**Robotic lawn mower for family gardens**

**Who and why**
- For owners of lawns up to 1,000 m² who want the grass kept short without mowing it themselves.
- It runs unattended inside a buried boundary wire and charges itself.

**Performance**
- Cutting width 180 mm; cutting height adjustable by hand, at least 25 to 55 mm, in steps of 6 mm or less.
- 18 V battery supply; 1.6 h per charge at a mean 55 W.
- Within a 12-hour day, cut practically the whole lawn twice a week.
- Climb a 35% slope.

**Size and mass**
- At most 625 long, 420 wide and 265 mm high, to fit under the dock's roof and through garden gaps.
- At most 8.5 kg, so one person can carry it.

**Safety and use**
- Meets IEC 60335-2-107. The blades stop within 2 s when the mower is lifted or stopped by hand.
- It notices a person or a tree that it runs into, and turns away.
- The stop control withstands a 200 N push, and the height control an 85 N push by hand.

**Environment**
- Outdoors all season: rain, sun, wet clippings, grit. IP25.
- Roots and lawn edges must not damage it.

**Must fit**
- Our dock: 21.5 V, 3 A, two poles 40 mm apart, 105 mm above the ground, met by the nose.

**Business**
- 20,000 a year.
- Factory cost at most €160, for a shelf price near €450.
- Processes and suppliers are open.

# The design

**What the lawn asks of wheels and battery**

Lengths are in mm; heights are above the ground.

- Energy: 55 W × 1.6 h = 88 Wh. An 18 V, 5 Ah pack holds 90 Wh.
- Coverage: 0.36 m/s × 0.18 m is about 230 m²/h. A cycle of 1.6 h mowing and 1.7 h charging gives 5.8 h of mowing in a 12-hour day. Half a week then covers 1,000 m² 4.7 times at random, which misses about e^-4.7 = 1%. That leaves out turns, trips to the dock and the slower end of each charge, so a trial must show that random driving is good enough. It needs no navigation hardware beyond the coils that sense the wire.
- Slope: 7.7 kg on 35% pulls back 25 N. With 0.2 of its weight as rolling drag, the total is about 39 N. At a wheel radius of 102.5 that is 2.0 N m per wheel.
- Worst knock: both drives stall at 8 N m against a root, so 2 × 8 / 0.1025 = 156 N arrives at the nose.

**Where everything goes**

| Question | Chosen | Alternative, and why it loses |
|---|---|---|
| Support | two driven rear wheels, one central caster | Two casters make four feet, which rock on rough ground and unload a driven wheel. They also cost a second set of bushes and bearings. |
| Disc | 166 ahead of the axle, its guard reaching between the tyres | Wholly ahead of the tyres, it sits 36 further forward. That uses over half of the length in hand and takes weight off the driven wheels. |
| Cut height | only the cutter moves | Raising the whole mower lifts 75 N instead of about 8 N. |
| Obstacles | shell floats on the chassis | With a fixed shell, motor current reveals a shin only as the push climbs toward 156 N. |
| Housing | moulded tub | The tub's skin is about 0.18 m². In 1 mm steel it weighs 0.9 kg more than in 3 mm ABS, which takes the mower to 8.6 kg. |

The two drives lie end to end across the tub. The battery lies flat under the main board; on edge it would need 28 more height.

**Getting 8 N m into a plastic wheel**

Each drive is a 15 W brushless motor with a 120:1 planetary gearbox, rated at 3.2 N m and 33 rpm. That is 11 W at the wheel, and 3.2 N m covers the 2.0 needed.

The 12 mm axle runs in two 6001 bearings. The tyre's middle overhangs the outer bearing's middle by 25. With half the mower's weight tripled by a bump, 113 N, that bearing carries 113 × 42 / 17 = 280 N, against a static rating of about 2.4 kN.

The axle's flats would press on plastic with 12T/(nLc²) = 12 × 8,000 / (2 × 17 × 63) = 45 MPa. A sintered steel hub with a 20 mm hexagon brings that down to 9 MPa in the wheel. The nut clamps steel on steel, so creep can't loosen it.

**A cutter that gives way**

Three blades swing on a disc, with their tips at radius 90. Each weighs about 2.6 g, pulls about 16 N at 2,800 rpm and folds back from a stone. A rigid bar would put the blow into the motor shaft. A 50 W motor drives the disc directly: 0.17 N m × 293 rad/s = 50 W. A belt would add a shaft, two bearings and cost.

The motor's cup slides on two 8 mm rods and rests by one pin on a helical rail under the dial. The rail's lead is 50 and each click is 36°, so a step is 5 and nine settings span 20 to 60. The cutter turns the dial back with 8 × 50 / 2π = 64 N mm; the sprung ball resists with about 140 N mm before friction. Because the pin only rests on the rail, a bump can lift the cutter. A rubber bellows seals the moving cup to the tub.

The shield's skirt hangs 5 below the blades at every setting, with slots 10 wide in front to let grass in.

**Feeling a bump, a hand or a lift**

The shell rests on four sprung posts. It sways 7, or 5 forward, and then meets stops, while the tyres are 12 away. It lifts 6; then two tethers and a ledge at the tail carry the chassis. Magnets in the shell stand over Hall sensors inside the sealed tub, so sensing a bump needs no hole in the wall.

When the nose leaves the ground, the caster drops 8 and takes its own magnet away from a sensor. The spindle falls out of a greased blind bore: vacuum could hold it with 50 mm² × 0.1 MPa = 5 N against a weight of about 1.4 N. Both bushes therefore have an air way.

The stop button moves 3, and its switch trips at 1.5. One contact is read by the processor. The other clears a latch that shorts the motor windings without software.

**The caster's 156 N**

The force acts at the wheel's centre, 54 below the lower bush's bearing edge. With about 20 N of weight on the nose at a trail of 22, the 8 mm spindle sees (156 × 54 + 20 × 22) / 50.3 = 176 MPa, against about 205 for annealed 304. Three ribs tie the caster's tower to the tub's nose wall, so the floor doesn't take the moment alone.

**Pieces and processes at 20,000 a year**

| Pieces | Material | Process and what it asks |
|---|---|---|
| Shell, top panel, bumper, wheel covers | PP | moulded; slides for arches, windows and dock slot |
| Tub, hatch | ABS | moulded; a slide on each side for the drive's seat, and one at the tail for the main switch |
| Lid, console surround, dial, stop button | ASA, for sun | moulded |
| Wheel and tyre | PP-GF30, TPE | two-shot; keys in the rim |
| Motor mount, cup, blade disc | PA6-GF30 | moulded; the cup's guide bores are drilled parallel |
| Cam, caster bushes, ball studs | acetal | moulded; the cam's parting line follows its rail |
| Axle | stainless 303 | turned, flats milled |
| Wheel hub | stainless | sintered |
| Disc hub | aluminium A380 | die-cast, bore broached |
| Blades | stainless 420 | stamped, hardened, ground |
| Caster spindle | stainless 304 | bent rod, drilled |
| Bellows, post boots | EPDM | moulded |

The cost aim decides this list: the large pieces come finished from moulds, and thread-forming screws save inserts in the housings. Motors, gearboxes, battery, bearings, seals, switches, display and guide rods are bought.

**Water and wires**

A foam cord under the lid is squeezed from 3 to about 2, and the lid's screws stand outside it. The battery bay opens downward, under a hatch with its own gasket. The blade motor's cable hangs in a loop for the cutter's travel. The lid's leads are at least 300 long, so the lid can stand beside the tub while connected.

**Order of assembly and service**

1. Caster, main switch and drives go into the tub; then bellows, rods, cup and blade motor; then the boards.
2. The console is built on the lid. With the cutter held up, the lid comes down slightly behind its place, slides its rail under the pin and is screwed down.
3. Battery, hatch, wheels and disc follow; then posts, shell and bumper.

From below, each blade comes off with one screw, the battery with eight and the caster with two.

**Verdicts**

| Target | Verdict |
|---|---|
| 180 mm cut; 25 to 55 in steps of 6 or less | met: 180; 20 to 60 in steps of 5 |
| 18 V; 1.6 h at 55 W | just met by calculation, with a new pack: 90 / 55 = 1.6 h; to be tested. Age or cold soon takes the 2 Wh in hand, so the pack needs cells above 2.5 Ah. With all motors at their rating the battery gives about 6 A and lasts 0.8 h |
| Whole lawn twice a week | to be tested |
| 35% slope | torque met; grip on wet grass to be tested |
| 625 × 420 × 265 | met: 566 × 380 × 239 |
| 8.5 kg | met: 7.7 kg |
| Standard, 2 s stop when lifted | missed: grease can delay the caster's signal |
| Rest of the standard, 2 s stop by hand, obstacle sensing | to be tested |
| 200 N on the stop | to be tested |
| 85 N on the height control | met by calculation: 3 N m puts about 14 MPa in the cam's lug, 12 in the lid's stop and 16 on the dial's hexagon, where acetal yields at about 60 and ASA at about 40 |
| IP25; roots and edges | to be tested |
| Sun, wet clippings, grit | not shown: the PP pieces need a UV-stabilised grade, which isn't specified yet, and a season outdoors |
| Dock | place met: contacts 40 apart, exposed from 97 to 112. They lie about 13 behind the shell's face, so the dock's drawing must confirm that its poles reach them. 21.5 V is 0.5 above five full cells, which is left for diode and leads; charging to be tested |
| 20,000 a year | served by moulds and stamping |
| €160 | not costed; served by one caster, direct blade drive, random driving and mouldings; quotes for moulds and bought parts must settle it before release |

Trade-offs I accept:
- The cutter floats about 16, but never above a cut of 61, so at 60 it has only 1 left.
- At the lowest cut the stretched bellows holds back an estimated 1.6 N of the cutter's 8 N.

Two I don't accept. The wheels have no holding brake, only shorted windings, which slow a wheel but can't hold it. Whether friction in the gearboxes keeps a stopped mower still on a 35% slope has to be measured; if it creeps, the drives need a brake.

The other: grease in the caster's air way would delay the lift signal, and a hand under the nose could meet turning blades. That misses the 2 s stop. Before release, the caster's tower must get room for a spring that by itself pushes the spindle to the end of its drop against the full 5 N of vacuum and the grease's drag, yet yields to the nose's weight on a 35% slope. With the centre of gravity an estimated 110 up, the nose's 20 N shrinks there to 0.94 × 20 - 0.33 × 75 × 110 / 308 = 10 N, and 1.4 N of that only carries the caster. Less than 4 N is left between too weak and too strong, before grease and friction take their share, and the spring must stay within it over the whole drop of 8. So the nose has to be weighed on the slope first; then the spring's rate and the length that it takes from the thrust bush can be worked out. If no spring fits, the bore needs an air way that grease can't reach. The model still lacks both this spring and the room for it.

design.py (build123d, millimetres) builds the pieces and their assembly, and ends with product, the parts list, where each made piece names the folder of its shop programs. Its other words: bodies: what moves as one, the first standing still; joins: how the copies of a body hold; joints: a tree, each at 0 in the pose drawn; holds_by: the pair that keeps a setting, or hand, or load; lifted: off the floor for this move; stops: copies that meet at the end of a range; couples: gears, screws, belts and cables; followers: pushed along until they touch; rolls: how it runs on the floor; springs: their two ends; cables: drawn only; order: each copy with the way it comes from, and how far; show: about six seconds of the product at work; along: threaded on before the wire is fixed; yearly: how many are made in a year; spec: the ratings, loads, sizes and flows of such a product; aside: pushed off its place meanwhile; drives: what moves each axis; unit: two parts of one bought reducer or screw. Part 1 of 3:

FILE: design.py
"""Robotic lawn mower: 180 mm cut, 18 V, two driven wheels and one caster. x points forward, y to the left."""
from functools import cache
from math import copysign, cos, hypot, radians, sin, tan

from build123d import *


CUT = Mode.SUBTRACT
KEEP = Mode.INTERSECT

PILOT = {2.9: 2.4, 3.5: 2.9, 4.2: 3.45}  # holes for thread-forming screws, at the mouth
CORNER_R, SMALL_CORNER_R = 1.5, 1  # inside corners of the stiff mouldings, about half their wall
SHUT_OFF_LEAN = 4  # of the edges along which a mould's halves shut on each other
GATE_FLAT = 0.4  # a rim that sits in a recess is set back at its gate, so that the vestige clears

# ---- Outer skin
SHELL_WALL, PANEL_WALL, PANEL_SEAT, SEAM = 2.8, 2.3, 2.5, 0.4
SKIRT_Z, NOSE_Z, SKIRT_DRAFT = 49, 55, 2.2
HOOD_CREASE, TAIL, SKIN_JOINTS = 2, 18, (2, 6.5, 9, 12, 15)  # stations
# One row a station, from nose to tail: foot of the skirt (x, y) and top of its band (z); ridge of the fender and its crown; shoulder; console edge and the crown below it
LINES = [
    (0, (404, 0, 79), (398, 0, 92), 0, (389, 0, 143), (300, 0, 197), 3.5),
    (1, (401, 45, 79), (395, 43, 92), 0, (386, 38, 145), (298, 41, 197), 5),
    (2, (390, 86, 78), (384.5, 83, 91), 0, (378, 72, 151), (292, 82, 196), 8.5),
    (3, (364, 129, 77), (359, 125, 90), 0, (352, 114, 147), (281, 91, 201), 10),
    (4, (326, 161, 76), (323, 155, 88), 0, (318, 142, 148), (265, 98, 208), 9.5),
    (5, (276, 180, 75), (275, 173, 88), 0, (272, 159, 154), (241, 103, 216), 8.5),
    (6, (226, 186.5, 75), (226, 179.5, 88), 0, (226, 165, 160), (212, 105, 220), 8),
    (7, (186, 188, 78), (188, 180, 91), 0, (195, 164, 164), (187, 103, 222), 8),
    (7.6, (165, 188.3, 91), (169, 177.5, 106), 0, (177, 161, 168), (171, 101, 223), 8),
    (8.8, (137, 188.7, 141), (149, 172, 145), 0.5, (153, 156, 177), (140, 93, 224), 6),
    (10, (105, 189, 189), (115, 159, 202), 0.5, (116, 145, 202), (106, 84, 225), 4),
    (11, (66, 189, 216), (66, 145, 223), 0.5, (66, 132, 219), (65, 78, 226), 2),
    (12, (5, 188.5, 229), (5, 138, 230), 0.5, (8, 125, 226), (18, 74, 228), 1),
    (13, (-49, 187, 219), (-48, 130, 229), 0.5, (-42, 116, 226.5), (-12, 69, 229), 0.5),
    (14, (-94, 178, 188), (-79, 110, 224.5), 0, (-68, 99, 225), (-27, 60, 229), 0.5),
    (15, (-128, 157, 172), (-91, 85, 222.5), -1, (-79, 76, 223.5), (-34, 48, 229), 0.5),
    (16, (-151, 103, 164), (-96, 58, 222), -1.5, (-84, 52, 223.5), (-37, 33, 228.5), 0.5),
    (17, (-162, 52, 163), (-98, 29, 221), -2, (-86, 26, 223.5), (-38, 16, 228.5), 0.5),
    (18, (-166, 0, 162), (-99, 0, 220.5), -2, (-87, 0, 223.5), (-38, 0, 228.5), 0.5),
]
SHOULDER_BLEND = 10
ARCH = [(104, 158), (82, 190), (59, 207), (32, 218.5), (3, 221.5), (-22, 219), (-49, 209.5), (-72, 194), (-95, 177), (-113, 168), (-128, 163), (-150, 155), (-175, 151)]
ARCH_X, ARCH_FRONT = 104, (114.5, 105)
# The top panel's edge from nose to tail, in smooth runs, and its three side windows (x, z)
PANEL_EDGE = [
    [(375, 0, 152), (376, 26, 152), (379, 42, 149), (384, 48, 141), (386, 54, 130)],
    [(386, 54, 130), (379, 78, 128), (361, 108, 129), (334, 135, 133), (305, 152, 136)],
    [(305, 152, 136), (288, 161, 127), (274, 167, 119)],
    [(274, 167, 119), (262, 170, 116), (235, 173, 118), (204, 173, 122), (191, 173, 126), (180, 170, 137)],
    [(180, 170, 137), (160, 162, 162), (142, 153, 184), (128, 148, 196), (108, 142, 207), (64, 132, 220), (22, 127, 225), (-20, 122, 227), (-51, 114, 227), (-70, 100, 225), (-82, 78, 223), (-86, 57, 223)],
    [(-86, 57, 223), (-79, 45, 224)],
    [(-79, 45, 224), (-77, 24, 225), (-76, 0, 225)],
]
PANEL_EYE = (130, 0, -50)  # the panel's edge is bevelled toward this point, so that it lifts straight out of its seat
WINDOWS = [[(179, 152), (216.5, 147), (215.5, 132), (195, 134, 8)], [(224, 146.5), (248.5, 143.5), (241, 129), (223, 131)], [(256, 143.5), (286, 140), (266, 127.5, 8), (249, 128.5)]]
NOSE_CAP = [[(376.5, 0, 151), (377.5, 26, 151), (380.5, 41, 147.5)], [(380.5, 41, 147.5), (385.5, 42, 141), (388.7, 36, 131)], [(388.7, 36, 131), (389.9, 24, 131), (390.8, 12, 131), (391.1, 0, 131)]]
TAIL_TAB = [[(-77.5, 0, 225), (-78.5, 24, 225), (-80.5, 44, 224)], [(-80.5, 44, 224), (-88, 56, 223), (-95, 58, 222)], [(-95, 58, 222), (-97, 30, 221), (-98, 0, 221)]]
TAIL_SEAM = [(-133.5, -71, 6), (-133.5, 71, 6), (-155, 104, 0), (-190, 104, 0), (-190, -104, 0), (-155, -104, 0)]
CHARGE_SLOT = (30, 97, 113)  # half width, bottom, top

# ---- Console surround. One row a station: foot (x, y, z), outer and inner edge of its top (x, y), bottom of the funnel (x, y, z)
SURROUND = [
    ((316, 0, 189), (308, 0), (260, 0), (235, 0, 204)),
    ((313, 45, 189), (305, 42), (258, 35), (234, 25, 204)),
    ((307, 74, 190), (300, 69), (255, 58), (231, 45, 204)),
    ((299, 87, 193), (293, 83), (248, 71), (225, 56, 204)),
    ((283, 97, 199), (280, 94), (236, 78), (215, 63, 204)),
    ((254, 108, 209), (253.5, 106), (218, 82), (200, 67, 204)),
    ((207, 116.5, 214.5), (207, 115), (192, 87), (182, 70, 205)),
    ((168, 114.5, 217), (168, 113), (165, 87), (162, 71, 206)),
    ((137, 102, 220), (137.5, 100.5), (137, 81), (137, 69, 208)),
    ((107, 91, 224), (107, 89.5), (107, 74.5), (107, 66, 210)),
    ((68, 88.5, 226.5), (68, 87), (68, 72.5), (68, 65, 212)),
    ((25, 86, 228), (25, 84.5), (25, 70.5), (25, 64, 214)),
    ((-12, 82, 229), (-12, 80.5), (-10, 67.5), (-8, 61, 215)),
    ((-33, 74, 229), (-32, 72.8), (-25, 63), (-21, 57, 215)),
    ((-43, 58, 228.5), (-41.5, 57.5), (-33, 52), (-29, 48, 215)),
    ((-46.5, 30, 228.5), (-45, 30), (-36, 28), (-32, 26, 215)),
    ((-47, 0, 228.5), (-45.5, 0), (-37, 0), (-33, 0, 215)),
]
SURROUND_JOINTS, TRIM_WALL = (2, 4, 7, 12), 2.2
BROW_X, BROW_Z, BROW_SLOPE = 150, 221, 5.3  # ahead of this line the surround's top is one sloping plane
RIBBED = [(262, 36), (258, 62), (249, 76), (236, 82), (218, 86), (204, 89), (222, 110), (252, 103), (278, 91), (290, 80), (297, 67), (302, 40), (304, 0), (264, 0)]
RIB_PITCH, RIB_ANGLE = 6, 40
BADGE_X, BADGE = 281, (15.5, 110, 1.8)
BADGE_PEGS = [(0, 40), (0, -40)]
PANEL_SCREWS = [(338, 50, 160), (215, 140, 183), (70, 110, 208), (-62, 75, 210)]  # x, y and the boss's foot
SURROUND_SCREWS = [(235, 101, 197, 112), (160, 101, 201, 112), (20, 77.5, 214, 85.5)]  # x, y, the boss's foot and y of the opening
BUMPER_SCREWS, BUMPER_LUG_Z = [(-124, 80, 22), (-137.5, 87, 12)], 154  # x, y and depth of the hole
APRON_Z, APRON_TOP, APRON_HALF = 72, 158, 96
APRON_RIM, RIM_PROUD = [(-175, 60), (-100, 60), (-100, 150.5), (-125.5, 150), (-146, 88, 4), (-175, 86)], 3.5  # the raised border of the bumper's cheeks (x, z)
WINDOW_SINK, WINDOW_MARGIN = 0.8, 1.2  # each side window lies in a shallow frame
SHELL_MAGNETS, MAGNET_Z = [(326, 22), (-62, -18)], 161  # over the sensor board and the main board

# ---- Shell posts
POSTS, POST_WEBS = [(-106, 118), (280, 120)], (-50, -117)  # and the way to the tub's wall
POST_FLOOR, POST_RIM, POST_SPRING, POST_BALL_Z, SPIGOT_R = 84, 104, 44, 150, 4.54
BALL_R, SOCKET_R, SOCKET_Z, STUD_FLANGE_R = 5, 5.15, 139, 7
STUD_NECK = [(4.4, POST_FLOOR + POST_SPRING + 3.6), (3.5, POST_BALL_Z - 3)]  # radius and height, at the flange and in the ball
CUP_WINDOW = (7, 98, 75)  # width, top, and angle from straight ahead
# The shell rests on its posts. It sways and lifts by so much, and then meets its stops; the tyres are 12 away
SWAY, TAIL_SWAY, SHELL_LIFT = 7, 5, 6
TETHERS, TETHER_D, TETHER_WASHER, NOSE_RIB_Y, LEDGE_HALF = [(243, 136)], 10, (4.3, 30, 1.5), 24, 45

# ---- Wheels; z runs outward from the tyre's outer face
WHEEL_R, WHEEL_WIDTH, WHEEL_Y = 102.5, 42, 190
AXLE_Z = WHEEL_R
RIM_R, TYRE_R, TYRE_RIB_R, SPIKES, SPOKES, SPOKE_ANGLE = 89, 93, 98, 24, 5, -4.5
COVER_R, WEB_TOP, WEB_BOTTOM, CATCH_Z = 86, -6.1, -9, -15
POCKET = [(24, -14), (75, -2.3), (75, -69.7), (24, -56)]  # between two spokes: radius, angle
INSET_WINDOW, HOOK_ANGLE = [(30, -23), (64.5, -12), (65.5, -17), (63.5, -22), (40.5, -50), (30, -37)], -30
HUB_INNER, HUB_STEP, HUB_OUTER, HUB_HEX, HUB_NOSE_D, WHEEL_WASHER = -32, -18, -15, 20, 16, (8.4, 24, 2)
HOOK_HALF, BARB, BARB_BACK, PRY_NOTCH = 2.9, 1.1, 70, (7, 2.4, 90)  # the notch's width, depth and angle
COVER_BACK, BARB_ROOT_Z = WEB_TOP + 0.1, CATCH_Z + 0.07
BARB_TIP_Z = BARB_ROOT_Z - BARB / tan(radians(BARB_BACK))

# ---- Wheel drives; z runs outward from the tub's motor pad
PAD_Y, MOUNT_FLANGE, MOUNT_SCREW, REDUCER_PCD, RATIO = 123, 4.5, 25, 42, 120
AXLE_D, AXLE_FLATS, TANG_FLATS, AXLE_TANG, AXLE_GROOVE, AXLE_COLLAR, AXLE_END = 12, 9, 7, -12, -1.2, (25, 35), 63.5
TANG_D, TANG_END, TANG_SHOULDER, COLLAR_D, CLIP_GROOVE, WHEEL_THREAD = 9, -3.5, -3, 15, (9, 1.15), (8, 1.25, 6.4, 2)  # the thread's diameter, pitch and relief
AXLE_SEAT_END = WHEEL_Y + HUB_OUTER - PAD_Y - 0.3
BEARING_6001, BEARING_608 = (12, 28, 8, 17.1), (8, 22, 7, 12.5)  # bore, outside, width, inner ring
SEAT_GRIP, MOUNT_SEATS = 0.09, [(0, 8), (32, 17)]  # a seat is moulded so much under its bearing; mouth and shoulder of each
REDUCER_END, MOTOR_END = -48, -100

# ---- Chassis
WALL, TUB_DRAFT, RIM_Z, FLOOR_Z, WELL_X, WELL_Z, BLADE_GUARD_Y = 3, 1.5, 144, 62, 60, 88, 106
TUB = [(350, 48, 25), (222, 113, 60), (-62, 113, 50), (-134, 52, 30)]
TUB = [*TUB, *((x, -y, r) for x, y, r in TUB[::-1])]
FLANGE, SEAL, GROOVE_Z, GLAND = 7.2, (4.5, 3), 139.5, 0.78  # an O-ring's recess is so much of its cord deep
LID_SCREWS = [(-145.5, 22, 0), (-45, 124.5, -90), (45, 124.5, -90), (130, 124.5, -90), (200, 124.5, -90), (335, 68.5, -117)]  # x, y and the way to the wall
NOSE_X, TAIL_X, FLANGE_Z, BOSS_Z, TETHER_Z = TUB[0][0], TUB[3][0], GROOVE_Z - 2.5, RIM_Z - 16, RIM_Z - SHELL_LIFT
EYE_R = TETHER_D / 2 + 0.1 + SWAY
BATTERY, BATTERY_X, BATTERY_Z, BAY_TOP = (72, 104, 44), -68, 63, 110.5
FINGER_ROOM = (24, 16, 22)  # at each end of the pack: width, reach and depth
HATCH_SCREWS, HATCH_Z = [(-90, 65), (-46, 65), (-116, 24), (-20, 24)], 57
BATTERY_PAD, PAD_THICK = (-25, 25, -10, 10, 4), 5
PLUG_AT, PLUG_BODY, PLUG_SCREWS, PLUG_SEAT, PLUG_FLANGE = (BATTERY_X, 30), (-8, 8, -4, 4, 1), [(-12.5, 0), (12.5, 0)], 118.5, 2.5
GASKET, GASKET_THICK = ((5.5, 8), (0.5, 6)), 3  # outside and opening: margin round the bay, corner
GASKET_Z = FLOOR_Z - 0.68 * GASKET_THICK
SWITCH_Z, SWITCH_LONG, VENT = 103, 20, (41, -30)  # the main switch is in the tail wall, behind the bumper's middle window
FORKS, FORK_HALF, FORK_TOP = [(225, -82), (110, -89), (150, 70)], 7, 124  # pairs of pegs to which the cables are tied
BOARD_Z, BOARD_THICK = 128, 1.6
MAIN_BOARD, MAIN_BOARD_SCREWS = (-98, 42, 70), [(-90, 44), (-40, 44), (35, 64)]  # rear, front, half width
BRIDGES, HALL_SOCKET = {"right": -36, "blade": 0, "left": 36}, 15  # y of the motors' sockets on the front edge, and from each to that of its Hall sensors
SOCKETS = {"battery": (-22, 70), "main switch": (2, 70), "charge": (7, -70), "nose": (-8, -70), "display": (-33, 0), "stop": (-33, -19.5), "rain": (-33, 17.5)}
NOSE_BOARD, NOSE_BOARD_SCREWS = (312, 340, 46), [(318, 40)]
CONTACT_Y, CONTACT_SCREW_X, CONTACT_PEG_X, CONTACT_X, CONTACT_TOP, CONTACT_WIDTH, CONTACT_THICK, CONTACT_BEND = 20, 338, 324, (318, 382), 112, 14, 0.8, 2.5
TERMINAL_SLEEVE_D, LUG_THICK, LUG_LONG = 5, 0.8, 13

# ---- Console
DECK_Z, COAMING_Z, COAMING_END = 197, 205, (140, 165)
TOWER = (-42, 275, -80, 80, 28)
LID_RIBS = (-20, 15, 60, 100, 145, 185)
# Rain leaves each bay of the lid by a notch in the rim's rib: behind each cross rib, at the tethers' eyes and at the tail
DRAIN_WIDE, SIDE_DRAINS, TAIL_DRAIN_Y = 4, [*(x - 6 for x in LID_RIBS), *(TETHERS[0][0] + u for u in (-14, 0, 14))], 34
DIAL_X, DIAL_D, DIAL_Z, FLUTES, CLICK, DIAL_FACE_D = 166, 70, (199, 221), 36, 36, 49.5
FILM, FILM_Z, KEY_D, LENS_THICK, LENS_LAP = 0.2, DECK_Z - 0.3, 14, 1, 3
DIAL_FACE_Z, FACE_HOOK_R, FACE_CATCH_Z = (219.6, 220.9), 16, 209
SLEEVE_TOP, DIAL_FOOT, DIAL_SHAFT_D, DIAL_HEX, DIAL_SEAT = 203, 204, 14, 11, 216  # a steel washer lies between sleeve and foot
DETENT_R, DETENT_Z, DETENT_FLOOR, DETENT_BALL, NOTCH_DEEP, NOTCH_FLANK = 26, 212, 196.5, 5, 1.2, 26  # the ball is greased
KEYPAD, DISPLAY, KEYS = (48, 118, -52, 52, 7), (85, 111, -41, 41, 3), [(64, 11), (64, 33)]
DISPLAY_BOARD, DISPLAY_BOARD_Z, DISPLAY_BOARD_SCREWS = (50, 120, 52), 181.9, [(56, 46), (114, 47.5)]
DISPLAY_POSTS, DISPLAY_RAISE, DISPLAY_THICK, HEADER_X = [(101, 34)], 4, 7.5, 89
STOP_BASE, STOP_TOP, STOP_TRAVEL = (-20, 41, 42), (-15, 38, 22.5), 3  # rear, front, half width
STOP_Z, STOP_SWITCH_X, STOP_SPRINGS, STOP_SPRING_TOP = DECK_Z + STOP_TRAVEL, 11, [(-6, 0), (28, 0)], 234.6
STOP_GUIDE_TOP, GRIP_PITCH = 229, 3  # the greased guides engage 28
BEZEL_SCREWS, BEZEL_Z = [(-8, 55), (29, 55)], 204
ELECTRODES = [(-30, 14)]

# ---- Cutter and height setting; heights are for the middle cut of 40
CUT_Z, CUT_RANGE, CUT_R, SPINDLE_X = 40, 20, 90, DIAL_X
SET_DOWN = 5  # the mower stands at a cut of 35, where the bellows has its moulded length
BLADE, BLADE_HOLE, BLADE_TAIL = (35.5, 18, 0.6), 6.3, 11
BLADE_PIVOT_R = CUT_R - BLADE[0] + BLADE_TAIL
BLADE_BEVEL, SHOULDER_SCREW, BLADE_SCREW_SOCKET = 20, (6.5, 6, 1.1, 9.5, 3.4), (2.5, 1.5)  # the screw's length, shoulder and head; its socket's flats and floor
DISC_Z, HUB_Z, HUB_SCREW_R, SHIELD_R, GUARD_Z = 41, 49, 14.5, 99, CUT_Z - 5
COMB = (10, 13, 10, CUT_Z + 4)  # slots that let the grass in at the front: width, count, pitch in degrees, top
HUB_ENDS, SPINDLE_D, SPINDLE_FLAT, SPINDLE_PLAY, INSERT_HEX, INSERT_LONG = (46.5, 62.5), 8, 3.2, 0.02, 7, 7
CUP_Z, CUP_RIM, CUP_R, MOTOR_SCREW_R, MOTOR_TOP = 64, 126, 31, 18, 119
TOWER_R, TOWER_Z, CLAMP_SCREWS, LIP, BEAD = 47.5, 100, (56, 6, 30), 1.3, 0.45  # the screws' radius, count and first angle
CUP_BAND, ARM_HALF, ARM_TOP = (33.6, 116, 140), 21, CUP_RIM + 4  # the band's radius, foot and top; it passes inside the bellows and the cam
ARM_RIBS, ARM_RIB_TOP = (5, 6.5, 3), CUP_RIM + 8  # count, pitch and thickness; they end the cutter's float, against the underside of the rail
CABLE_ANGLE = 40  # here the rail stays above the blade motor's cables at every setting
GUIDES, GUIDE_D, SLIDER_TOP, MAST_R, LIFT = [(228, 16)], 8, 166, 51, CUT_RANGE + 1
SLIDER_FOOT, GUIDE_Z, GUIDE_LONG, GUIDE_BORE = 118, 87, 106, 8.2
RAIL_Z, RAIL_LEAD, RAIL_ARC, CAM_TOP = 156, 50, 154, 189
DIAL_RANGE, DIAL_SET = CUT_RANGE * 360 / RAIL_LEAD, SET_DOWN * 360 / RAIL_LEAD
DIAL_ENDS, LIFT_ENDS = [DIAL_SET - DIAL_RANGE, DIAL_SET + DIAL_RANGE], [SET_DOWN - LIFT, SET_DOWN + LIFT]
FOLLOWER_Z, FOLLOWER_R = RAIL_Z + 2.55, 41.5

# ---- Caster
CASTER_X, CASTER_R, CASTER_HALF, TRAIL, CRANK_Y, ROD_D, ROD_BEND = 330, 32, 17, 22, 37, 8, 12
ROD_TOP, CRANK_Z, ROD_END, CASTER_TOWER_Z = 122, 72.5, -24, 126.5
# The spindle falls by so much when the nose leaves the ground, and takes its magnet away from the sensor board
CASTER_DROP, CASTER_MAGNET, MAGNET_SINK = 8, (4, 5), 0.3
BUSH_BORE, BUSH_TOP, BUSH_FLANGE, BUSH_SCREWS, THRUST_BUSH = 8.2, 96, 2.5, (12.5, 2, 35), (108, 124)  # the screws' radius, count and first angle
TOWER_BORE, TOWER_DRAFT, CROSS_PIN = 13.8, 0.6, (3, 12)
AIR_HOLE, AIR_GROOVE = 2, (1.5, 0.7)  # a dry way outside both bushes lets air in over the spindle as it drops; the groove's width and depth
TOWER_RIBS = (6.4, 11.5)  # y of the outer two, in the tower and in the nose wall
DROP_PIN_Z, ROLLER_PIN_Y = BUSH_TOP + CASTER_DROP + CROSS_PIN[0] / 2, CASTER_HALF + CROSS_PIN[0] / 2 + 0.05

# ---- Features that many pieces share


def polar(r, angle):
    return (r * cos(radians(angle)), r * sin(radians(angle)))


def ring_of(r, count, start=0):
    return [polar(r, start + 360 * k / count) for k in range(count)]


def both(points):
    """Each point, and its twin on the other side of the centre plane."""
    return [(p[0], side * p[1], *p[2:]) for p in points for side in (1, -1)]


def around(half):
    """A whole outline from its left half, which starts and ends on the centre line."""
    return [*half, *((p[0], -p[1], *p[2:]) for p in half[-2:0:-1])]


def outline(points, radius=0):
    """A flat face through corners (x, y) or (x, y, radius)."""
    if sum(a[0] * b[1] - b[0] * a[1] for a, b in zip(points, [*points[1:], points[0]])) < 0:
        points = points[::-1]
    face = Face(Wire.make_polygon([p[:2] for p in points]))
    for p in points:
        if r := p[2] if len(p) > 2 else radius:
            face = face.fillet_2d(r, [face.vertices().sort_by_distance((p[0], p[1], 0))[0]])
    return face


def inset(points, by):
    """The corners (x, y, radius) of an outline, moved inward."""
    turn = 1 if sum(a[0] * b[1] - b[0] * a[1] for a, b in zip(points, [*points[1:], points[0]])) > 0 else -1
    moved = []
    for a, b, c in zip([points[-1], *points], points, [*points[1:], points[0]]):
        u, v = (Vector(q[0] - p[0], q[1] - p[1]).normalized() for p, q in ((a, b), (b, c)))
        shift = Vector(-u.Y - v.Y, u.X + v.X) * (turn * by / (1 + u.dot(v)))
        convex = 1 if u.cross(v).Z * turn > 0 else -1
        moved.append((b[0] + shift.X, b[1] + shift.Y, max(b[2] - convex * by, 0.4) if len(b) > 2 and b[2] else 0))
    return moved


def box(x0, x1, y0, y1, radius=0):
    return [(x0, y0, radius), (x1, y0, radius), (x1, y1, radius), (x0, y1, radius)]


def prism(corners, z0, z1, draft=1.0):
    """The outline at z0, drawn to z1 and narrowing by the draft on the way."""
    if not draft:
        return Solid.extrude(outline(corners).moved(Pos(0, 0, z0)), (0, 0, z1 - z0))
    ends = (outline(corners).moved(Pos(0, 0, z0)), outline(inset(corners, abs(z1 - z0) * tan(radians(draft)))).moved(Pos(0, 0, z1)))
    return Solid.make_loft([end.outer_wire() for end in ends], ruled=True)


def peg(d, z0, z1, at=(0, 0), draft=1.0):
    """A round boss or hole of diameter d at z0, narrowing by the draft toward z1."""
    base = Plane((at[0], at[1], z0), x_dir=(0.6, 0.8, 0), z_dir=(0, 0, z1 - z0))
    high = abs(z1 - z0)
    return Solid.make_cone(d / 2, d / 2 - high * tan(radians(draft)), high, base) if draft else Solid.make_cylinder(d / 2, high, base)


def pilot(screw, mouth, floor, at=(0, 0)):
    """The cored hole for a thread-forming screw."""
    return peg(PILOT[screw], mouth, floor, at, 0.6)


def turned(profile, at=(0, 0)):
    """A profile of (radius, z) or (radius, z, corner radius), revolved about z."""
    return Solid.revolve(Plane.XZ * outline(profile), 360, Axis.Z).moved(Location((at[0], at[1], 0), (0, 0, 53)))


def rib(a, b, z0, z1, thick=2.0, draft=0.5):
    """A rib from a to b in plan, with its root at z0."""
    side = Vector(a[1] - b[1], b[0] - a[0]).normalized() * (thick / 2)
    return prism([(p[0] + way * side.X, p[1] + way * side.Y) for p, way in ((a, 1), (b, 1), (b, -1), (a, -1))], z0, z1, draft)


def level_edges(shape, *heights):
    """The edges that run level at these heights."""
    return [edge for edge in shape.edges() if any(all(abs((edge @ t).Z - z) < 0.01 for t in (0, 0.5, 1)) for z in heights)]


def eased(solid, z, radius=CORNER_R):
    """The solid with its edges at height z rounded."""
    return solid.fillet(radius, level_edges(solid, z))


def gate_flat(r, z0, z1):
    """What the flat for the gate takes off a round rim, on its +x side."""
    return prism(box(r - GATE_FLAT, r + 2, -r, r), z0, z1, -1)


def sewn(bands, ends=()):
    """A solid bounded by lofts; each band is a list of closed rings, and ends are flat rings."""
    faces = [face for band in bands for face in Shell.make_loft(band, ruled=len(band) == 2).faces()]
    solid = Solid(Shell([*faces, *(Face(end) for end in ends)]))
    return solid if solid.volume > 0 else Solid(solid.wrapped.Reversed())


# ---- The skin, from which shell, top panel and tail bumper are cut

STATIONS = [k / 2 for k in range(2 * TAIL + 1)]


def faired(column, rows):
    """A column of the lines, read at every station that the rows span."""
    curve = Edge.make_spline([column(row) for row in rows], parameters=[row[0] for row in rows]).geom_adaptor()
    return {t: Vector(curve.Value(t)) for t in STATIONS if rows[0][0] <= t <= rows[-1][0]}


@cache
def skin_ribs():
    """At each station, the points up the skin from the skirt to the console, each with its outward step for 1 mm."""
    flip = lambda row, about: (2 * about - row[0], *((v[0], -v[1], v[2]) if isinstance(v, tuple) else v for v in row[1:]))
    rows = [*(flip(r, 0) for r in LINES[6:0:-1]), *LINES, *(flip(r, TAIL) for r in LINES[-2:-8:-1])]
    foot, ridge, shoulder = (faired(lambda r: r[k], rows) for k in (1, 2, 4))
    hood, cheek = [r for r in rows if abs(r[0]) <= HOOD_CREASE], [r for r in rows if r[0] >= HOOD_CREASE]
    edge, crown = ({**faired(column, hood), **faired(column, cheek)} for column in (lambda r: r[5], lambda r: (r[3], r[6], r[0])))

    def along(line, k):
        before = line[k - 1] if k else Vector(line[1].X, -line[1].Y, line[1].Z)
        after = line[k + 1] if k + 1 < len(line) else Vector(line[-2].X, -line[-2].Y, line[-2].Z)
        return ((after - line[k]).normalized() + (line[k] - before).normalized()).normalized()

    def bowed(low, high, by):
        middle = [(a + b) / 2 for a, b in zip(low, high)]
        return [m + along(middle, k).cross(high[k] - low[k]).normalized() * by[k] for k, m in enumerate(middle)]

    foot, ridge, shoulder, edge, crown = ([line[t] for t in STATIONS] for line in (foot, ridge, shoulder, edge, crown))
    rim = [Vector(p.X, p.Y, SKIRT_Z) for p in foot]
    band = [p - along(rim, k).cross(Vector(0, 0, 1)) * ((p.Z - SKIRT_Z) * tan(radians(SKIRT_DRAFT))) for k, p in enumerate(foot)]
    fender, top = bowed(band, ridge, [c.X for c in crown]), bowed(shoulder, edge, [c.Y for c in crown])
    ribs = []
    for k, s in enumerate(shoulder):
        on_top = lambda f: s * ((1 - f) * (1 - 2 * f)) + top[k] * (4 * f * (1 - f)) + edge[k] * (f * (2 * f - 1))
        wall = (ridge[k] - s).length
        blend = SHOULDER_BLEND * wall / hypot(wall, 2.5 * SHOULDER_BLEND)
        f = blend / (edge[k] - s).length
        low, high = s + (ridge[k] - s) * (blend / wall), on_top(f)
        ribs.append([rim[k], band[k], fender[k], ridge[k], low, (low + high + s * 2) / 4, high, on_top((1 + f) / 2), edge[k]])
    rings = list(zip(*ribs))
    steps = []
    for k, p in enumerate(ribs):
        start, end = (lambda i: p[i + 1] * 4 - p[i] * 3 - p[i + 2]), (lambda i: p[i] * 3 - p[i - 1] * 4 + p[i - 2])
        ways = [(p[1] - p[0],) * 2, (p[1] - p[0], start(1)), (p[3] - p[1],) * 2, (end(3), p[4] - p[3]), (p[4] - p[3],) * 2, (p[6] - p[4],) * 2, (start(6),) * 2, (p[8] - p[6],) * 2, (end(8),) * 2]
        normals = [[along(rings[i], k).cross(way).normalized() for way in pair] for i, pair in enumerate(ways)]
        steps.append([(a + b) / (1 + a.dot(b)) for a, b in normals])
    return ribs, steps


def closed_ring(points, joints, crease=None):
    """A closed ring through the left half's points, in runs that meet smoothly at the joints, except at a crease."""
    whole = [*points, *(Vector(p.X, -p.Y, p.Z) for p in points[-2:0:-1])]
    at = lambda k: whole[k % len(whole)]
    joints = [-joints[0], *joints, *(len(whole) - k for k in joints[::-1])]

    def tangent(k, way):
        if min(k % len(whole), -k % len(whole)) == crease:
            return (at(k + way) * 4 - at(k) * 3 - at(k + 2 * way)) * (way / 2)
        return ((at(k + 1) - at(k - 1)) * 8 - at(k + 2) + at(k - 2)) / 12

    return Wire([Edge.make_spline([at(k) for k in range(a, b + 1)], [tangent(a, 1), tangent(b, -1)], parameters=list(range(b - a + 1)), scale=False) for a, b in zip(joints, joints[1:])])


@cache
def skin(depth=0):
    """All that lies more than depth inside the skin."""
    ribs, steps = skin_ribs()
    lines = [[p[i] - n[i] * depth for p, n in zip(ribs, steps)] for i in range(9)]
    lines[0] = [a + (b - a) * ((SKIRT_Z - 4 - depth - a.Z) / (b.Z - a.Z)) for a, b in zip(*lines[:2])]
    lines.append([Vector(130 + 0.75 * (p.X - 130), 0.6 * p.Y, 229 - depth) for p in lines[8]])
    r = [closed_ring(line, [STATIONS.index(t) for t in SKIN_JOINTS], STATIONS.index(HOOD_CREASE)) for line in lines]
    return sewn([r[0:2], r[1:4], r[3:5], r[4:7], r[6:9], r[8:10]], (r[0], r[9]))


def smooth_outline(runs):
    """A closed outline through the runs of its left half, which start and end on the centre line."""
    twin = lambda run: [Vector(p.X, -p.Y, p.Z) for p in run[::-1]]
    if len(runs) == 1:
        return Wire([Edge.make_spline(runs[0] + twin(runs[0])[1:-1], periodic=True)])
    whole = [twin(runs[0])[:-1] + runs[0], *runs[1:-1], runs[-1] + twin(runs[-1])[1:], *(twin(run) for run in runs[-2:0:-1])]
    return Wire([Edge.make_spline(run) for run in whole])


def patch(runs, grow=0, apex=PANEL_EYE):
    """The cone that marks a patch of the skin out; grow widens the patch by about that much."""
    eye = Vector(apex)
    ends = [smooth_outline([[eye + (Vector(p) - eye) * ((z - eye.Z) / (p[2] - eye.Z)) for p in run] for run in runs]) for z in (90, 250)]
    return Solid.make_loft(ends, ruled=True).moved(Pos(0, 0, -1.7 * grow))


def console_inward():
    """At each station of the surround, the way square to its foot and into the console."""
    foot = [Vector(p[:2]) for p in around([row[0] for row in SURROUND])]
    return [Vector(0, 0, 1).cross(foot[k + 1] - foot[k - 1]).normalized() for k in range(len(SURROUND))]


def console_opening():
    ends = [closed_ring([Vector(*row[0][:2], z) - way * gap for row, way in zip(SURROUND, console_inward())], SURROUND_JOINTS) for z, gap in ((170, 0.05), (240, 0.9))]
    return Solid.make_loft(ends, ruled=True)


def across(face, y0, y1):
    """A face drawn in side view (x, z), from y0 to y1."""
    return Solid.extrude(Plane.XZ.offset(-y0) * face, (0, y1 - y0, 0))


def under_skirt():
    """What the skirt's edge and the wheel arches leave free."""
    corners = [(ARCH[-1][0], ARCH[-1][1]), (ARCH[-1][0], 20), (420, 20), (420, NOSE_Z), (ARCH_X, SKIRT_Z), ARCH[0]]
    side_view = Face(Wire([Edge.make_spline([Vector(p) for p in ARCH]), *Wire.make_polygon(corners, close=False).edges()]))
    return across(side_view, -200, 200).cut(prism(box(-130, 200, -133, 133), 120, 250, 0), *(peg(9, 120, 250, p, 0) for p in both(BUMPER_SCREWS[1:])))


@cache
def shell_side_cores():
    """What the mould's slides form: the front of each wheel arch, and the slot for the dock's contacts."""
    arc = [Vector(ARCH_X - 2.5, SKIRT_Z - 6), Vector(ARCH_FRONT), Vector(ARCH[0][0] - 3, ARCH[0][1] + 4)]
    lens = Face(Wire([Edge.make_three_point_arc(*arc), Edge.make_line(arc[2], arc[0])]))
    half, low, high = CHARGE_SLOT
    slot = Plane.YZ.location * prism(box(-half - 2, half + 2, low - 1.5, high + 1.5, 6), 470, 384)
    return across(lens, 176, 260), across(lens, -260, -176), slot


def bumper_lug(x, face):
    """The height of the upper (1) or lower (-1) face of the bumper's lugs, which taper forward."""
    return BUMPER_LUG_Z - 1.5 + face * (1.5 + (BUMPER_SCREWS[0][0] - x) * tan(radians(0.7)))


@cache
def shell_blank():
    with BuildPart() as seat:
        add(patch(PANEL_EDGE, SEAM))
        add(skin(PANEL_SEAT), mode=CUT)
    with BuildPart() as under_seat:
        add(patch(PANEL_EDGE, SEAM + 1.4 * SHELL_WALL))
        add(skin(PANEL_SEAT + SHELL_WALL), mode=CUT)
    with BuildPart() as room:
        add(skin(SHELL_WALL))
        add(under_seat.part, mode=CUT)
        # Sockets in which the posts' balls slide, and bosses for the magnets and the screws
        seat_z, top = POST_BALL_Z + 0.6 * BALL_R, SOCKET_Z + 100
        bore = [(0.8 * BALL_R - 0.9, top), (0.8 * BALL_R, seat_z), (SOCKET_R, seat_z), (SOCKET_R + 0.1, SOCKET_Z + 3), (SOCKET_R + 1.5, SOCKET_Z)]
        add([turned([(SOCKET_R + 2.2, SOCKET_Z), (SOCKET_R + 3.1, top), *bore], p) for p in both(POSTS)], mode=CUT)
        add([peg(d, MAGNET_Z, 240, p, -0.8) for d, p in zip((7.2, 8.4), SHELL_MAGNETS)], mode=CUT)
        # Bump stops: ribs that meet the tub's nose, and finned tethers that stand in the lid's eyes
        add([rib((NOSE_X + FLANGE + SWAY - 0.2, y), (400, y), 165, 132) for y in (NOSE_RIB_Y, -NOSE_RIB_Y)], mode=CUT)
        for x, y in both(TETHERS):
            add([peg(TETHER_D, TETHER_Z, 240, (x, y), -1), rib((x - 15, y), (x + 15, y), 210, 160, 2.3), rib((x, y), (x, y + copysign(35, y)), 210, 162, 2.3)], mode=CUT)
        add([peg(12.4, z - 2.5, 240, (x, y), -1) for x, y, z in both(PANEL_SCREWS)], mode=CUT)
        add([peg(7.2, bumper_lug(p[0] - 3.6, 1), 200, p, -0.6) for p in both(BUMPER_SCREWS)], mode=CUT)
        # Hangers for the surround's screws
        add([prism(box(x - 12, x + 12, *sorted((side * (edge - 2), side * (edge + 3.4)))), z - 2.8, 240, -1) & prism(box(x - 7, x + 7, -130, 130), z - 2.8, 240, -SHUT_OFF_LEAN) for x, _, z, edge in SURROUND_SCREWS for side in (1, -1)], mode=CUT)
    with BuildPart() as pads:
        add([patch(pad, apex=(pad[0][0][0] / 2 + pad[-1][-1][0] / 2, 0, 600)) for pad in (NOSE_CAP, TAIL_TAB)])
        add(skin(-0.9), mode=KEEP)
    with BuildPart() as shell:
        add(skin())
        add(pads.part)
        add(seat.part, mode=CUT)
        add(room.part, mode=CUT)
        add([under_skirt(), console_opening(), prism(inset(TAIL_SEAM, -SEAM), 200, 140, 0.5)], mode=CUT)
        add([prism(box(x - 5, x + 5, *sorted((side * (y - 5), side * (edge + 3))), 0.5), z, z - 2.8) for x, y, z, edge in SURROUND_SCREWS for side in (1, -1)])
        add([peg(7.8, z, 240, (x, y), -1) for x, y, z in both(PANEL_SCREWS)], mode=CUT)
        add([peg(3.9, p[2] + 1, p[2] - 4, p, 0) for p in both(PANEL_SCREWS + SURROUND_SCREWS)], mode=CUT)
        add([pilot(3.5, BUMPER_LUG_Z, BUMPER_LUG_Z + p[2], p) for p in both(BUMPER_SCREWS)], mode=CUT)
        add([pilot(3.5, MAGNET_Z, MAGNET_Z + 14, p) for p in SHELL_MAGNETS] + [pilot(4.2, TETHER_Z, TETHER_Z + 15, p) for p in both(TETHERS)], mode=CUT)
        # The long bosses are cored from above, under the top panel
        add([peg(4.4, MAGNET_Z + 13, 240, SHELL_MAGNETS[1], -0.8), *(peg(5.4, TETHER_Z + 14, 240, p, -1) for p in both(TETHERS))], mode=CUT)
    return shell.part


def make_shell():
    with BuildPart() as shell:
        add(shell_blank())
        add(list(shell_side_cores()), mode=CUT)
    return shell.part


def window_cores(side):
    cores = []
    for window in WINDOWS:
        corners = inset([(p[0], p[1], p[2] if len(p) > 2 else 1) for p in window], 0.2)
        opening, frame = (Plane.XZ.location * prism(inset(corners, -grow), -side * 150, -side * 215, -0.6) for grow in (0, WINDOW_MARGIN + 0.4))
        cores.append(opening.fuse(frame.moved(Pos(0, 0, -WINDOW_MARGIN)).cut(skin(WINDOW_SINK))))
    return cores


@cache
def panel_blank():
    with BuildPart() as room:
        add(skin(PANEL_WALL))
        add([peg(7, z, 240, (x, y), -0.6) for x, y, z in both(PANEL_SCREWS)], mode=CUT)
    with BuildPart() as panel:
        add(skin())
        add(patch(PANEL_EDGE), mode=KEEP)
        add(room.part, mode=CUT)
        add([console_opening(), *(pilot(3.5, z, z + 11.5, (x, y)) for x, y, z in both(PANEL_SCREWS))], mode=CUT)
    return panel.part


def make_top_panel():
    with BuildPart() as panel:
        add(panel_blank())
        add(window_cores(1) + window_cores(-1), mode=CUT)
    return panel.part


def brow_z(x):
    """The height of the surround's top: a plane in front, which levels out toward the tail."""
    return BROW_Z - (x - BROW_X) * tan(radians(BROW_SLOPE)) - 0.00022 * max(BROW_X - x, 0) ** 2


BROW = Location((BADGE_X, 0, brow_z(BADGE_X)), (0, BROW_SLOPE, 0))


def cove(before, corner, after):
    """Start, middle and end of the curve that rounds an inside corner."""
    a, b = (corner + (p - corner).normalized() * SMALL_CORNER_R for p in (before, after))
    return [a, (a + b + corner * 2) / 4, b]


def make_console_surround():
    rows, down = [], Vector(0, 0, -1)
    on_top = lambda p, under=0: Vector(p.X, p.Y, brow_z(p.X) - under)
    for row, inward in zip(SURROUND, console_inward()):
        foot, outer, inner, funnel = (Vector(p) for p in row)
        lean = max((outer - foot).dot(inward) - 1.2, 0.3)
        fall = (funnel - on_top(inner)).normalized()
        run = Vector(fall.X, fall.Y).normalized()
        behind = (run * fall.Z + down * fall.dot(run)) * TRIM_WALL
        skirt = foot + down * 4
        back = [funnel + behind, on_top(inner + run * (1.8 * fall.Z), TRIM_WALL), on_top(foot + inward * (TRIM_WALL + lean), TRIM_WALL), skirt + inward * TRIM_WALL]
        rows.append([skirt, foot + inward * 0.15, on_top(outer), on_top(inner), funnel, back[0], *cove(*back[:3]), *cove(*back[1:]), back[3]])
    r = [closed_ring(line, SURROUND_JOINTS) for line in zip(*rows)]
    with BuildSketch() as grooves:
        with Locations(Location((BADGE_X, 0), -RIB_ANGLE)):
            with GridLocations(0, RIB_PITCH, 1, 27):
                Rectangle(400, 1.4)
        add(outline([(x, max(y, 0.6)) for x, y in RIBBED]), mode=KEEP)
        with Locations((BADGE_X, 0)):
            Rectangle(BADGE[0] + 3, BADGE[1] + 3, mode=CUT)
        mirror(about=Plane.XZ)
    with BuildPart() as surround:
        add(sewn([*(r[k:k + 2] for k in range(6)), r[6:9], r[8:10], r[9:12], r[11:13], [r[12], r[0]]]))
        add([Solid.extrude(BROW * Pos(-BADGE_X, 0, -0.5) * face, (0, 0, 2)) for face in grooves.faces() if face.area > 5], mode=CUT)
        add([peg(6.8, z, brow_z(x) - 1.2, (x, y), -0.6) for x, y, z, _ in both(SURROUND_SCREWS)])
        add([pilot(3.5, z, z + 11.5, (x, y)) for x, y, z, _ in both(SURROUND_SCREWS)], mode=CUT)
        add([peg(3.5, 220, 200, (BADGE_X + x, y), 0) for x, y in BADGE_PEGS], mode=CUT)
    return surround.part


def make_badge():
    long, wide, thick = BADGE
    with BuildPart() as badge:
        add(prism(box(-long / 2, long / 2, -wide / 2, wide / 2, 1), 0, thick, 12))
        add([peg(3, 0, -2.2, p, 2) for p in BADGE_PEGS])
    return badge.part


def apron(wall, proud=0):
    """The bumper's hanging part, lofted forward: a section at its back and one beyond its cheeks' edges, trimmed by its curved back."""
    half, low, high = APRON_HALF + proud - wall, APRON_Z + wall, APRON_TOP + 2 * wall
    with BuildPart() as part:
        add(Plane.YZ.location * prism([(-half, low, 12 - wall), (half, low, 12 - wall), (half, high, 0), (-half, high, 0)], -115, -170, 1.0))
        back = lambda z, middle, end: Wire([Edge.make_three_point_arc((end + wall, -100, z), (middle + wall, 0, z), (end + wall, 100, z)), *Wire.make_polygon([(end + wall, 100, z), (-100, 100, z), (-100, -100, z), (end + wall, -100, z)], close=False).edges()])
        add(Solid.make_loft([back(APRON_Z - 5, -160.5, -157), back(APRON_TOP + 10, -160, -146)], ruled=True), mode=KEEP)
    return part.part


@cache
def bumper_blank():
    lug = bumper_lug
    with BuildPart() as top:
        add(skin())
        add(prism(TAIL_SEAM, 140, 200, 0.5), mode=KEEP)
        add(Plane.YZ.location * prism(box(2.5 - APRON_HALF, APRON_HALF - 2.5, 130, 200), -115, -170), mode=KEEP)
        add([across(outline([(-190, lug(-190, 0.5)), (-100, lug(-100, 0.5)), (-100, 130), (-190, 130)]), -120, 120), skin(SHELL_WALL)], mode=CUT)
    border = lambda wall: apron(wall, RIM_PROUD) & across(outline(inset(APRON_RIM, wall)), -110, 110)
    with BuildPart() as room:
        add([apron(SHELL_WALL), border(SHELL_WALL)])
        # A ledge on two struts reaches under the tub's tail, and carries it when the mower is picked up
        tip, ledge = TAIL_X - TAIL_SWAY + 0.5, BOSS_Z - SHELL_LIFT - 0.2
        slope = across(outline([(tip - 1, ledge - 4), (-160, 84), (-160, 70), (tip + 1, 70), (tip + 1, ledge - 4)]), -50, 50)
        add(Plane.YZ.location * prism(box(-LEDGE_HALF, LEDGE_HALF, ledge - 2.6, ledge), tip, -170, -0.6), mode=CUT)
        add([(Plane.YZ.location * prism(box(y - 0.8, y + 0.8, 80, ledge - 1), tip - 1.5, -170, -0.6)).cut(slope) for y in (-29, 29)], mode=CUT)
        add([Plane.YZ.location * prism(box(*sorted((side * 74, side * 99)), lug(-118, -1), lug(-118, 1)), -118, -170, -0.7) for side in (1, -1)], mode=CUT)  # lugs
    with BuildPart() as bumper:
        add([apron(0), border(0)])
        add(room.part, mode=CUT)
        # The cheeks taper downward, and are cut back to pass under the shell; the bottom bar is cut back to pass the chassis
        add(across(outline([(-145, APRON_Z - 2), (-121, 143), (-118, lug(-118, -1)), (-118, 170), (-100, 170), (-100, APRON_Z - 2)]), -110, 110), mode=CUT)
        add([across(outline([(-160, lug(-160, 1)), (-100, lug(-100, 1)), (-100, 170), (-160, 170)]), side * 89, side * 110) for side in (1, -1)], mode=CUT)
        fall = Location((-150, 0, lug(-150, 1) + 0.1), (0, SHUT_OFF_LEAN, 0))
        add([fall * prism(box(0, 50, *sorted((side * 92, side * 110))), 0, 15, 0) for side in (1, -1)], mode=CUT)
        add(prism([(-153.5, -76), (-100, -80), (-100, 80), (-153.5, 76)], APRON_Z - 2, APRON_Z + 10, 0), mode=CUT)
        add(top.part)
        add([Plane.YZ.location * prism(box(y - 26, y + 26, 94, 112, 4), -170, -150, 2) for y in (-58, 0, 58)], mode=CUT)
    return bumper.part


def make_tail_bumper():
    with BuildPart() as bumper:
        add(bumper_blank())
        add([peg(3.9, BUMPER_LUG_Z + 1, BUMPER_LUG_Z - 5, p, 0) for p in both(BUMPER_SCREWS)], mode=CUT)
    return bumper.part


# ---- Wheels


def flatted(d, flats, z0, z1):
    """A round with two flats."""
    return peg(d, z0, z1, draft=0) & prism(box(-d, d, -flats / 2, flats / 2), z0 - 1, z1 + 1, 0)


def spun(shape, count, start=0):
    return [shape.rotate(Axis.Z, start + 360 * k / count) for k in range(count)]


# A hook stands at the inner edge of each window, so that the mould reaches its barb through the window
HOOK = Rot(0, 0, HOOK_ANGLE) * Pos(29.8, 0, 0)


def tyre_keys():
    """Notches in the rim, which the tyre fills when it is moulded on."""
    return spun(prism(box(RIM_R - 4, RIM_R + 2, -5.3, 5.3), -WHEEL_WIDTH, 6 - WHEEL_WIDTH, 2), SPOKES)


def hexagon(flats):
    return [(*p, 0) for p in ring_of(flats / 2 / cos(radians(30)), 6)]


def make_wheel():
    inner, well = -WHEEL_WIDTH, WHEEL_WASHER[1] / 2 + SMALL_CORNER_R + 0.2
    with BuildPart() as wheel:
        add(turned([(RIM_R, 0), (RIM_R - 0.45, inner), (RIM_R - 2.6, inner), (RIM_R - 3.1, WEB_BOTTOM, CORNER_R), (well + 3, WEB_BOTTOM, CORNER_R), (well + 2.8, HUB_STEP), (0, HUB_STEP),
                    (0, HUB_OUTER), (well, HUB_OUTER, SMALL_CORNER_R), (well + 0.25, WEB_TOP, CORNER_R + 1), (COVER_R + 0.3, WEB_TOP, CORNER_R), (COVER_R + 0.45, 0)]))
        # Ribs, and the hexagon for the steel hub
        add([prism(hexagon(HUB_HEX + 5.6), HUB_STEP + 1, HUB_INNER), *spun(rib((11, 0), (RIM_R - 1.5, 0), WEB_BOTTOM + 0.5, -28, 2.1).cut(peg(2 * well + 2, HUB_OUTER - 1, 0, draft=0)), 2 * SPOKES, 18)])
        add(peg(HUB_NOSE_D - 0.06, HUB_STEP - 1, HUB_OUTER + 1, draft=0), mode=CUT)
        add([prism(hexagon(HUB_HEX - 0.06), HUB_INNER, HUB_STEP, 0), prism(hexagon(HUB_HEX + 1), HUB_INNER, HUB_INNER + 1.2, 30)], mode=CUT)
        # A catch and a slot for each of the cover's hooks
        add(spun(HOOK * prism(box(0.5, 2.6, -HOOK_HALF - 0.9, HOOK_HALF + 0.9), WEB_BOTTOM + 0.5, CATCH_Z, 0.5), SPOKES))
        add(spun(HOOK * prism(box(-3.4, 0.4, -HOOK_HALF - 0.3, HOOK_HALF + 0.3), WEB_TOP + 0.5, WEB_BOTTOM - 1, 0.5), SPOKES), mode=CUT)
        add(tyre_keys(), mode=CUT)
    return wheel.part


def wheel_hub_bore(z0, z1):
    return flatted(AXLE_D + 0.06, AXLE_FLATS + 0.06, z0, z1)


def make_wheel_hub():
    """It takes the axle's flats and the nut's clamp, and drives the wheel by its hexagon."""
    with BuildPart() as hub:
        add([prism(hexagon(HUB_HEX), HUB_INNER, HUB_STEP, 0), peg(HUB_NOSE_D, HUB_STEP, HUB_OUTER, draft=0)])
        add(wheel_hub_bore(HUB_INNER - 1, HUB_OUTER + 1), mode=CUT)
    return hub.part

def make_tyre():
    middle, inner = -WHEEL_WIDTH / 2, -WHEEL_WIDTH
    spike = [(TYRE_R - 2, -3.5), (WHEEL_R, -1.4), (WHEEL_R, 1.4), (TYRE_R - 2, 3.5)]
    with BuildPart() as tyre:
        add(turned([(RIM_R, 0), (TYRE_R - 0.5, 0), (TYRE_R, middle + 1.5), (TYRE_RIB_R - 0.1, middle + 1.2), (TYRE_RIB_R, middle), (TYRE_RIB_R - 0.1, middle - 1.2), (TYRE_R, middle - 1.5), (TYRE_R - 0.5, inner), (RIM_R - 0.45, inner)]))
        add(spun(prism(spike, middle, -0.3), SPIKES, 180 / SPIKES - SPOKE_ANGLE))
        add(spun(prism(spike, middle, inner + 0.3), SPIKES, -SPOKE_ANGLE))
        add([key & turned([(RIM_R - 2.6, inner), (RIM_R + 1, inner), (RIM_R + 1, WEB_BOTTOM), (RIM_R - 3.1, WEB_BOTTOM)]) for key in tyre_keys()])
    return tyre.part


def cover_disc():
    """The right cover without its hooks."""
    under, field, face = -2.3, -3.5, COVER_BACK
    corners = [polar(*p) for p in POCKET]
    between = lambda z, by, r: Wire([Edge.make_three_point_arc(*((*p, z) for p in (polar(r, POCKET[1][1] - by * 0.75), polar(r, -36), polar(r, POCKET[2][1] + by * 0.75)))),
                                     *Wire.make_polygon([(*p, z) for p in (polar(r, POCKET[2][1] + by * 0.75), inset(corners, by)[3][:2], inset(corners, by)[0][:2], polar(r, POCKET[1][1] - by * 0.75))], close=False).edges()])
    pocket = Solid.make_loft([between(field, 2.4, POCKET[1][0] - 2.8), between(0.5, -0.3, POCKET[1][0] + 0.4)], ruled=True)
    star = [polar(r, a + 360 * k / SPOKES) for k in range(SPOKES) for r, a in ((21.5, -9), (79, -1.2), (79, 1.2), (21.5, 11))]
    window = [(*polar(*p), 1.2) for p in INSET_WINDOW]
    with BuildPart() as cover:
        add(turned([(0, 0), (COVER_R - 0.8, 0), (COVER_R - 0.1, -0.8), (COVER_R, face + 1.2), (COVER_R - 1.2, face), (COVER_R - 2, face), (COVER_R - 2.2, under), (77.5, under), (74, face), (0, face)]))
        add(spun(pocket, SPOKES), mode=CUT)
        add([prism(star, face - 1, under, 4), *spun(prism(window, face - 0.01, field + 0.01, -38), SPOKES)], mode=CUT)
        wide, deep, angle = PRY_NOTCH
        add(prism(box(COVER_R - deep, COVER_R + 2, -wide / 2, wide / 2), face - 1, 1, -1).rotate(Axis.Z, angle), mode=CUT)
        add(gate_flat(COVER_R, face, 1), mode=CUT)
    return cover.part


def hook_taper(back, z):
    """A hook's sides lean, because the mould's halves shut along them."""
    return HOOK * prism(box(back, 5, -HOOK_HALF, HOOK_HALF), COVER_BACK, z, SHUT_OFF_LEAN)


def cover_hook():
    """The barbs' backs slope, so that a pull of about 60 N frees the cover; a screwdriver starts it at the notch."""
    tip = 0.25 + BARB
    side = [(-2.1, COVER_BACK), (0.15, COVER_BACK), (0.25, BARB_ROOT_Z), (tip, BARB_TIP_Z), (tip, CATCH_Z - 0.8), (-0.3, CATCH_Z - 3.8), (-1.4, CATCH_Z - 3.8)]
    return HOOK * across(outline(side), -4, 4) & hook_taper(-5, -25)


def make_wheel_cover_right():
    with BuildPart() as cover:
        add(cover_disc())
        add(spun(cover_hook(), SPOKES))
    return cover.part


def make_wheel_cover_left():
    with BuildPart() as cover:
        add(make_wheel_cover_right())
        mirror(about=Plane.XZ, mode=Mode.REPLACE)
    return cover.part


# ---- Wheel drives


def bearing_seat(bearing, mouth, shoulder):
    """From the mouth in: a lead-in, drafted as far as the bearing, then straight, on a polished core pin."""
    r, way = (bearing[1] - SEAT_GRIP) / 2, copysign(1, shoulder - mouth)
    face = shoulder - way * (bearing[2] - 1)
    wide = r + abs(face - mouth) * tan(radians(0.7))
    return [(wide + 0.4, mouth), (wide, mouth + 0.6 * way), (r, face), (r, shoulder)]


def make_motor_mount():
    inner, outer = MOUNT_SEATS
    with BuildPart() as mount:
        add(prism(box(-32, 32, -32, 32, 7), 0, MOUNT_FLANGE))
        add([turned([(11, 1), (17, 1), (16.6, outer[0]), (11, outer[0])]), turned([(25.1, 1), (26.8, 1), (26.8, -2.4), (26.3, -3), (25.6, -3), (25.1, -2.4)])])
        fillet(mount.edges(Select.NEW).group_by(Axis.Z)[-1], CORNER_R)
        add([peg(7.9, MOUNT_FLANGE, MOUNT_FLANGE + CORNER_R, p, -1) for p in ring_of(REDUCER_PCD / 2, 4)], mode=CUT)  # seats for the screws' heads
        add(spun(rib((15, 0), (29, 0), 2, 16, 2.4, 1), 4, 45))
        add(turned([(0, 0), *bearing_seat(BEARING_6001, *inner), (12.7, inner[1]), (12.6, outer[1]), *bearing_seat(BEARING_6001, *outer)[::-1], (0, outer[0])]), mode=CUT)  # seats for two 6001 bearings and a 15 x 28 seal
        add(turned([(27.65, -1), (30.35, -1), (30.3, 1.55), (27.7, 1.55)]), mode=CUT)  # for a 56 x 2 O-ring
        add([gland(4, 1.5, 0, 1, p) for p in ring_of(REDUCER_PCD / 2, 4)], mode=CUT)  # the reducer's screws lie inside that O-ring, so each has its own
        add([peg(4.5, -1, MOUNT_FLANGE + 1, p, 0) for p in ring_of(REDUCER_PCD / 2, 4) + both([(MOUNT_SCREW, MOUNT_SCREW), (-MOUNT_SCREW, MOUNT_SCREW)])], mode=CUT)
    return mount.part


def make_axle():
    r, tang, collar, (low, high) = AXLE_D / 2, TANG_D / 2, COLLAR_D / 2, AXLE_COLLAR
    (groove_d, groove), (thread_d, _, relief_d, relief) = CLIP_GROOVE, WHEEL_THREAD
    with BuildPart() as axle:
        add(turned([(0, AXLE_TANG), (tang - 0.5, AXLE_TANG), (tang, AXLE_TANG + 0.5), (tang, TANG_SHOULDER), (r - 0.5, TANG_SHOULDER), (r, TANG_SHOULDER + 0.5),
                    (r, low), (collar - 0.5, low), (collar, low + 0.5), (collar, high - 0.5), (collar - 0.5, high), (r, high), (r, AXLE_SEAT_END - 0.5), (r - 0.5, AXLE_SEAT_END),
                    (thread_d / 2, AXLE_SEAT_END), (thread_d / 2, AXLE_END - 0.8), (relief_d / 2, AXLE_END), (0, AXLE_END)]))
        add([ring(groove_d, COLLAR_D, AXLE_GROOVE, AXLE_GROOVE + groove), ring(relief_d, COLLAR_D, AXLE_SEAT_END, AXLE_SEAT_END + relief)], mode=CUT)
        for flats, z0, z1 in ((TANG_FLATS, AXLE_TANG - 1, TANG_END), (AXLE_FLATS, high, AXLE_SEAT_END + 0.5)):
            add([prism(box(-9, 9, side * flats / 2, side * 9), z0, z1, 0) for side in (1, -1)], mode=CUT)
    return axle.part


def make_reducer_ring():
    with BuildPart() as ring:
        add(turned([(11, 0), (25, 0), (25, -9), (21, -9), (21, REDUCER_END), (5, REDUCER_END), (5, REDUCER_END + 3), (17.5, REDUCER_END + 3), (17.5, -9), (11, -9)]))
        add([peg(4, 0, -8, p, 0) for p in ring_of(REDUCER_PCD / 2, 4)], mode=CUT)
    return ring.part


def make_reducer_carrier():
    with BuildPart() as carrier:
        add(turned([(0, -3.6), (10.95, -3.6), (10.95, -9.2), (17, -9.2), (17, -14), (15.5, -14), (15.5, -21), (17, -21), (17, -25), (15.5, -25), (15.5, -32), (17, -32), (17, -36), (15.5, -36), (15.5, REDUCER_END + 3.2), (4, REDUCER_END + 3.2), (4, -36), (0, -36)]))
        add(flatted(TANG_D + 0.05, TANG_FLATS + 0.05, AXLE_TANG - 1, 0), mode=CUT)
    return carrier.part


def make_drive_stator():
    with BuildPart() as stator:
        add(turned([(2.55, REDUCER_END), (21, REDUCER_END), (21, MOTOR_END + 1), (20, MOTOR_END), (0, MOTOR_END), (0, MOTOR_END + 3), (2.55, MOTOR_END + 3), (2.55, MOTOR_END + 9), (11, MOTOR_END + 9), (11, REDUCER_END - 7), (2.55, REDUCER_END - 7)]))
    return stator.part


def make_drive_rotor():
    with BuildPart() as rotor:
        add(turned([(0, -37), (3.8, -37), (3.8, -45), (2.5, -45), (2.5, REDUCER_END - 7.2), (10.5, REDUCER_END - 7.2), (10.5, MOTOR_END + 9.2), (2.5, MOTOR_END + 9.2), (2.5, MOTOR_END + 4), (0, MOTOR_END + 4)]))
    return rotor.part


# ---- Chassis

SIDES = [Location((0, side * PAD_Y, AXLE_Z), (-90 * side, 0, 0)) for side in (-1, 1)]  # right, left
SWITCH_WAY = [-cos(radians(TUB_DRAFT)), 0, -sin(radians(TUB_DRAFT))]
SWITCH_SEAT = Plane((TAIL_X + (RIM_Z - SWITCH_Z) * tan(radians(TUB_DRAFT)), 0, SWITCH_Z), x_dir=(0, 1, 0), z_dir=SWITCH_WAY).location


def bay(grow=0, radius=4):
    long, wide, _ = BATTERY
    room = 1.1 + grow
    return box(BATTERY_X - long / 2 - room, BATTERY_X + long / 2 + room, -wide / 2 - room, wide / 2 + room, radius + grow)


def finger_room(grow=0):
    wide, reach, _ = FINGER_ROOM
    end = bay(grow)[2][1] + reach
    return box(BATTERY_X - wide / 2 - grow, BATTERY_X + wide / 2 + grow, -end, end, 5 + grow)
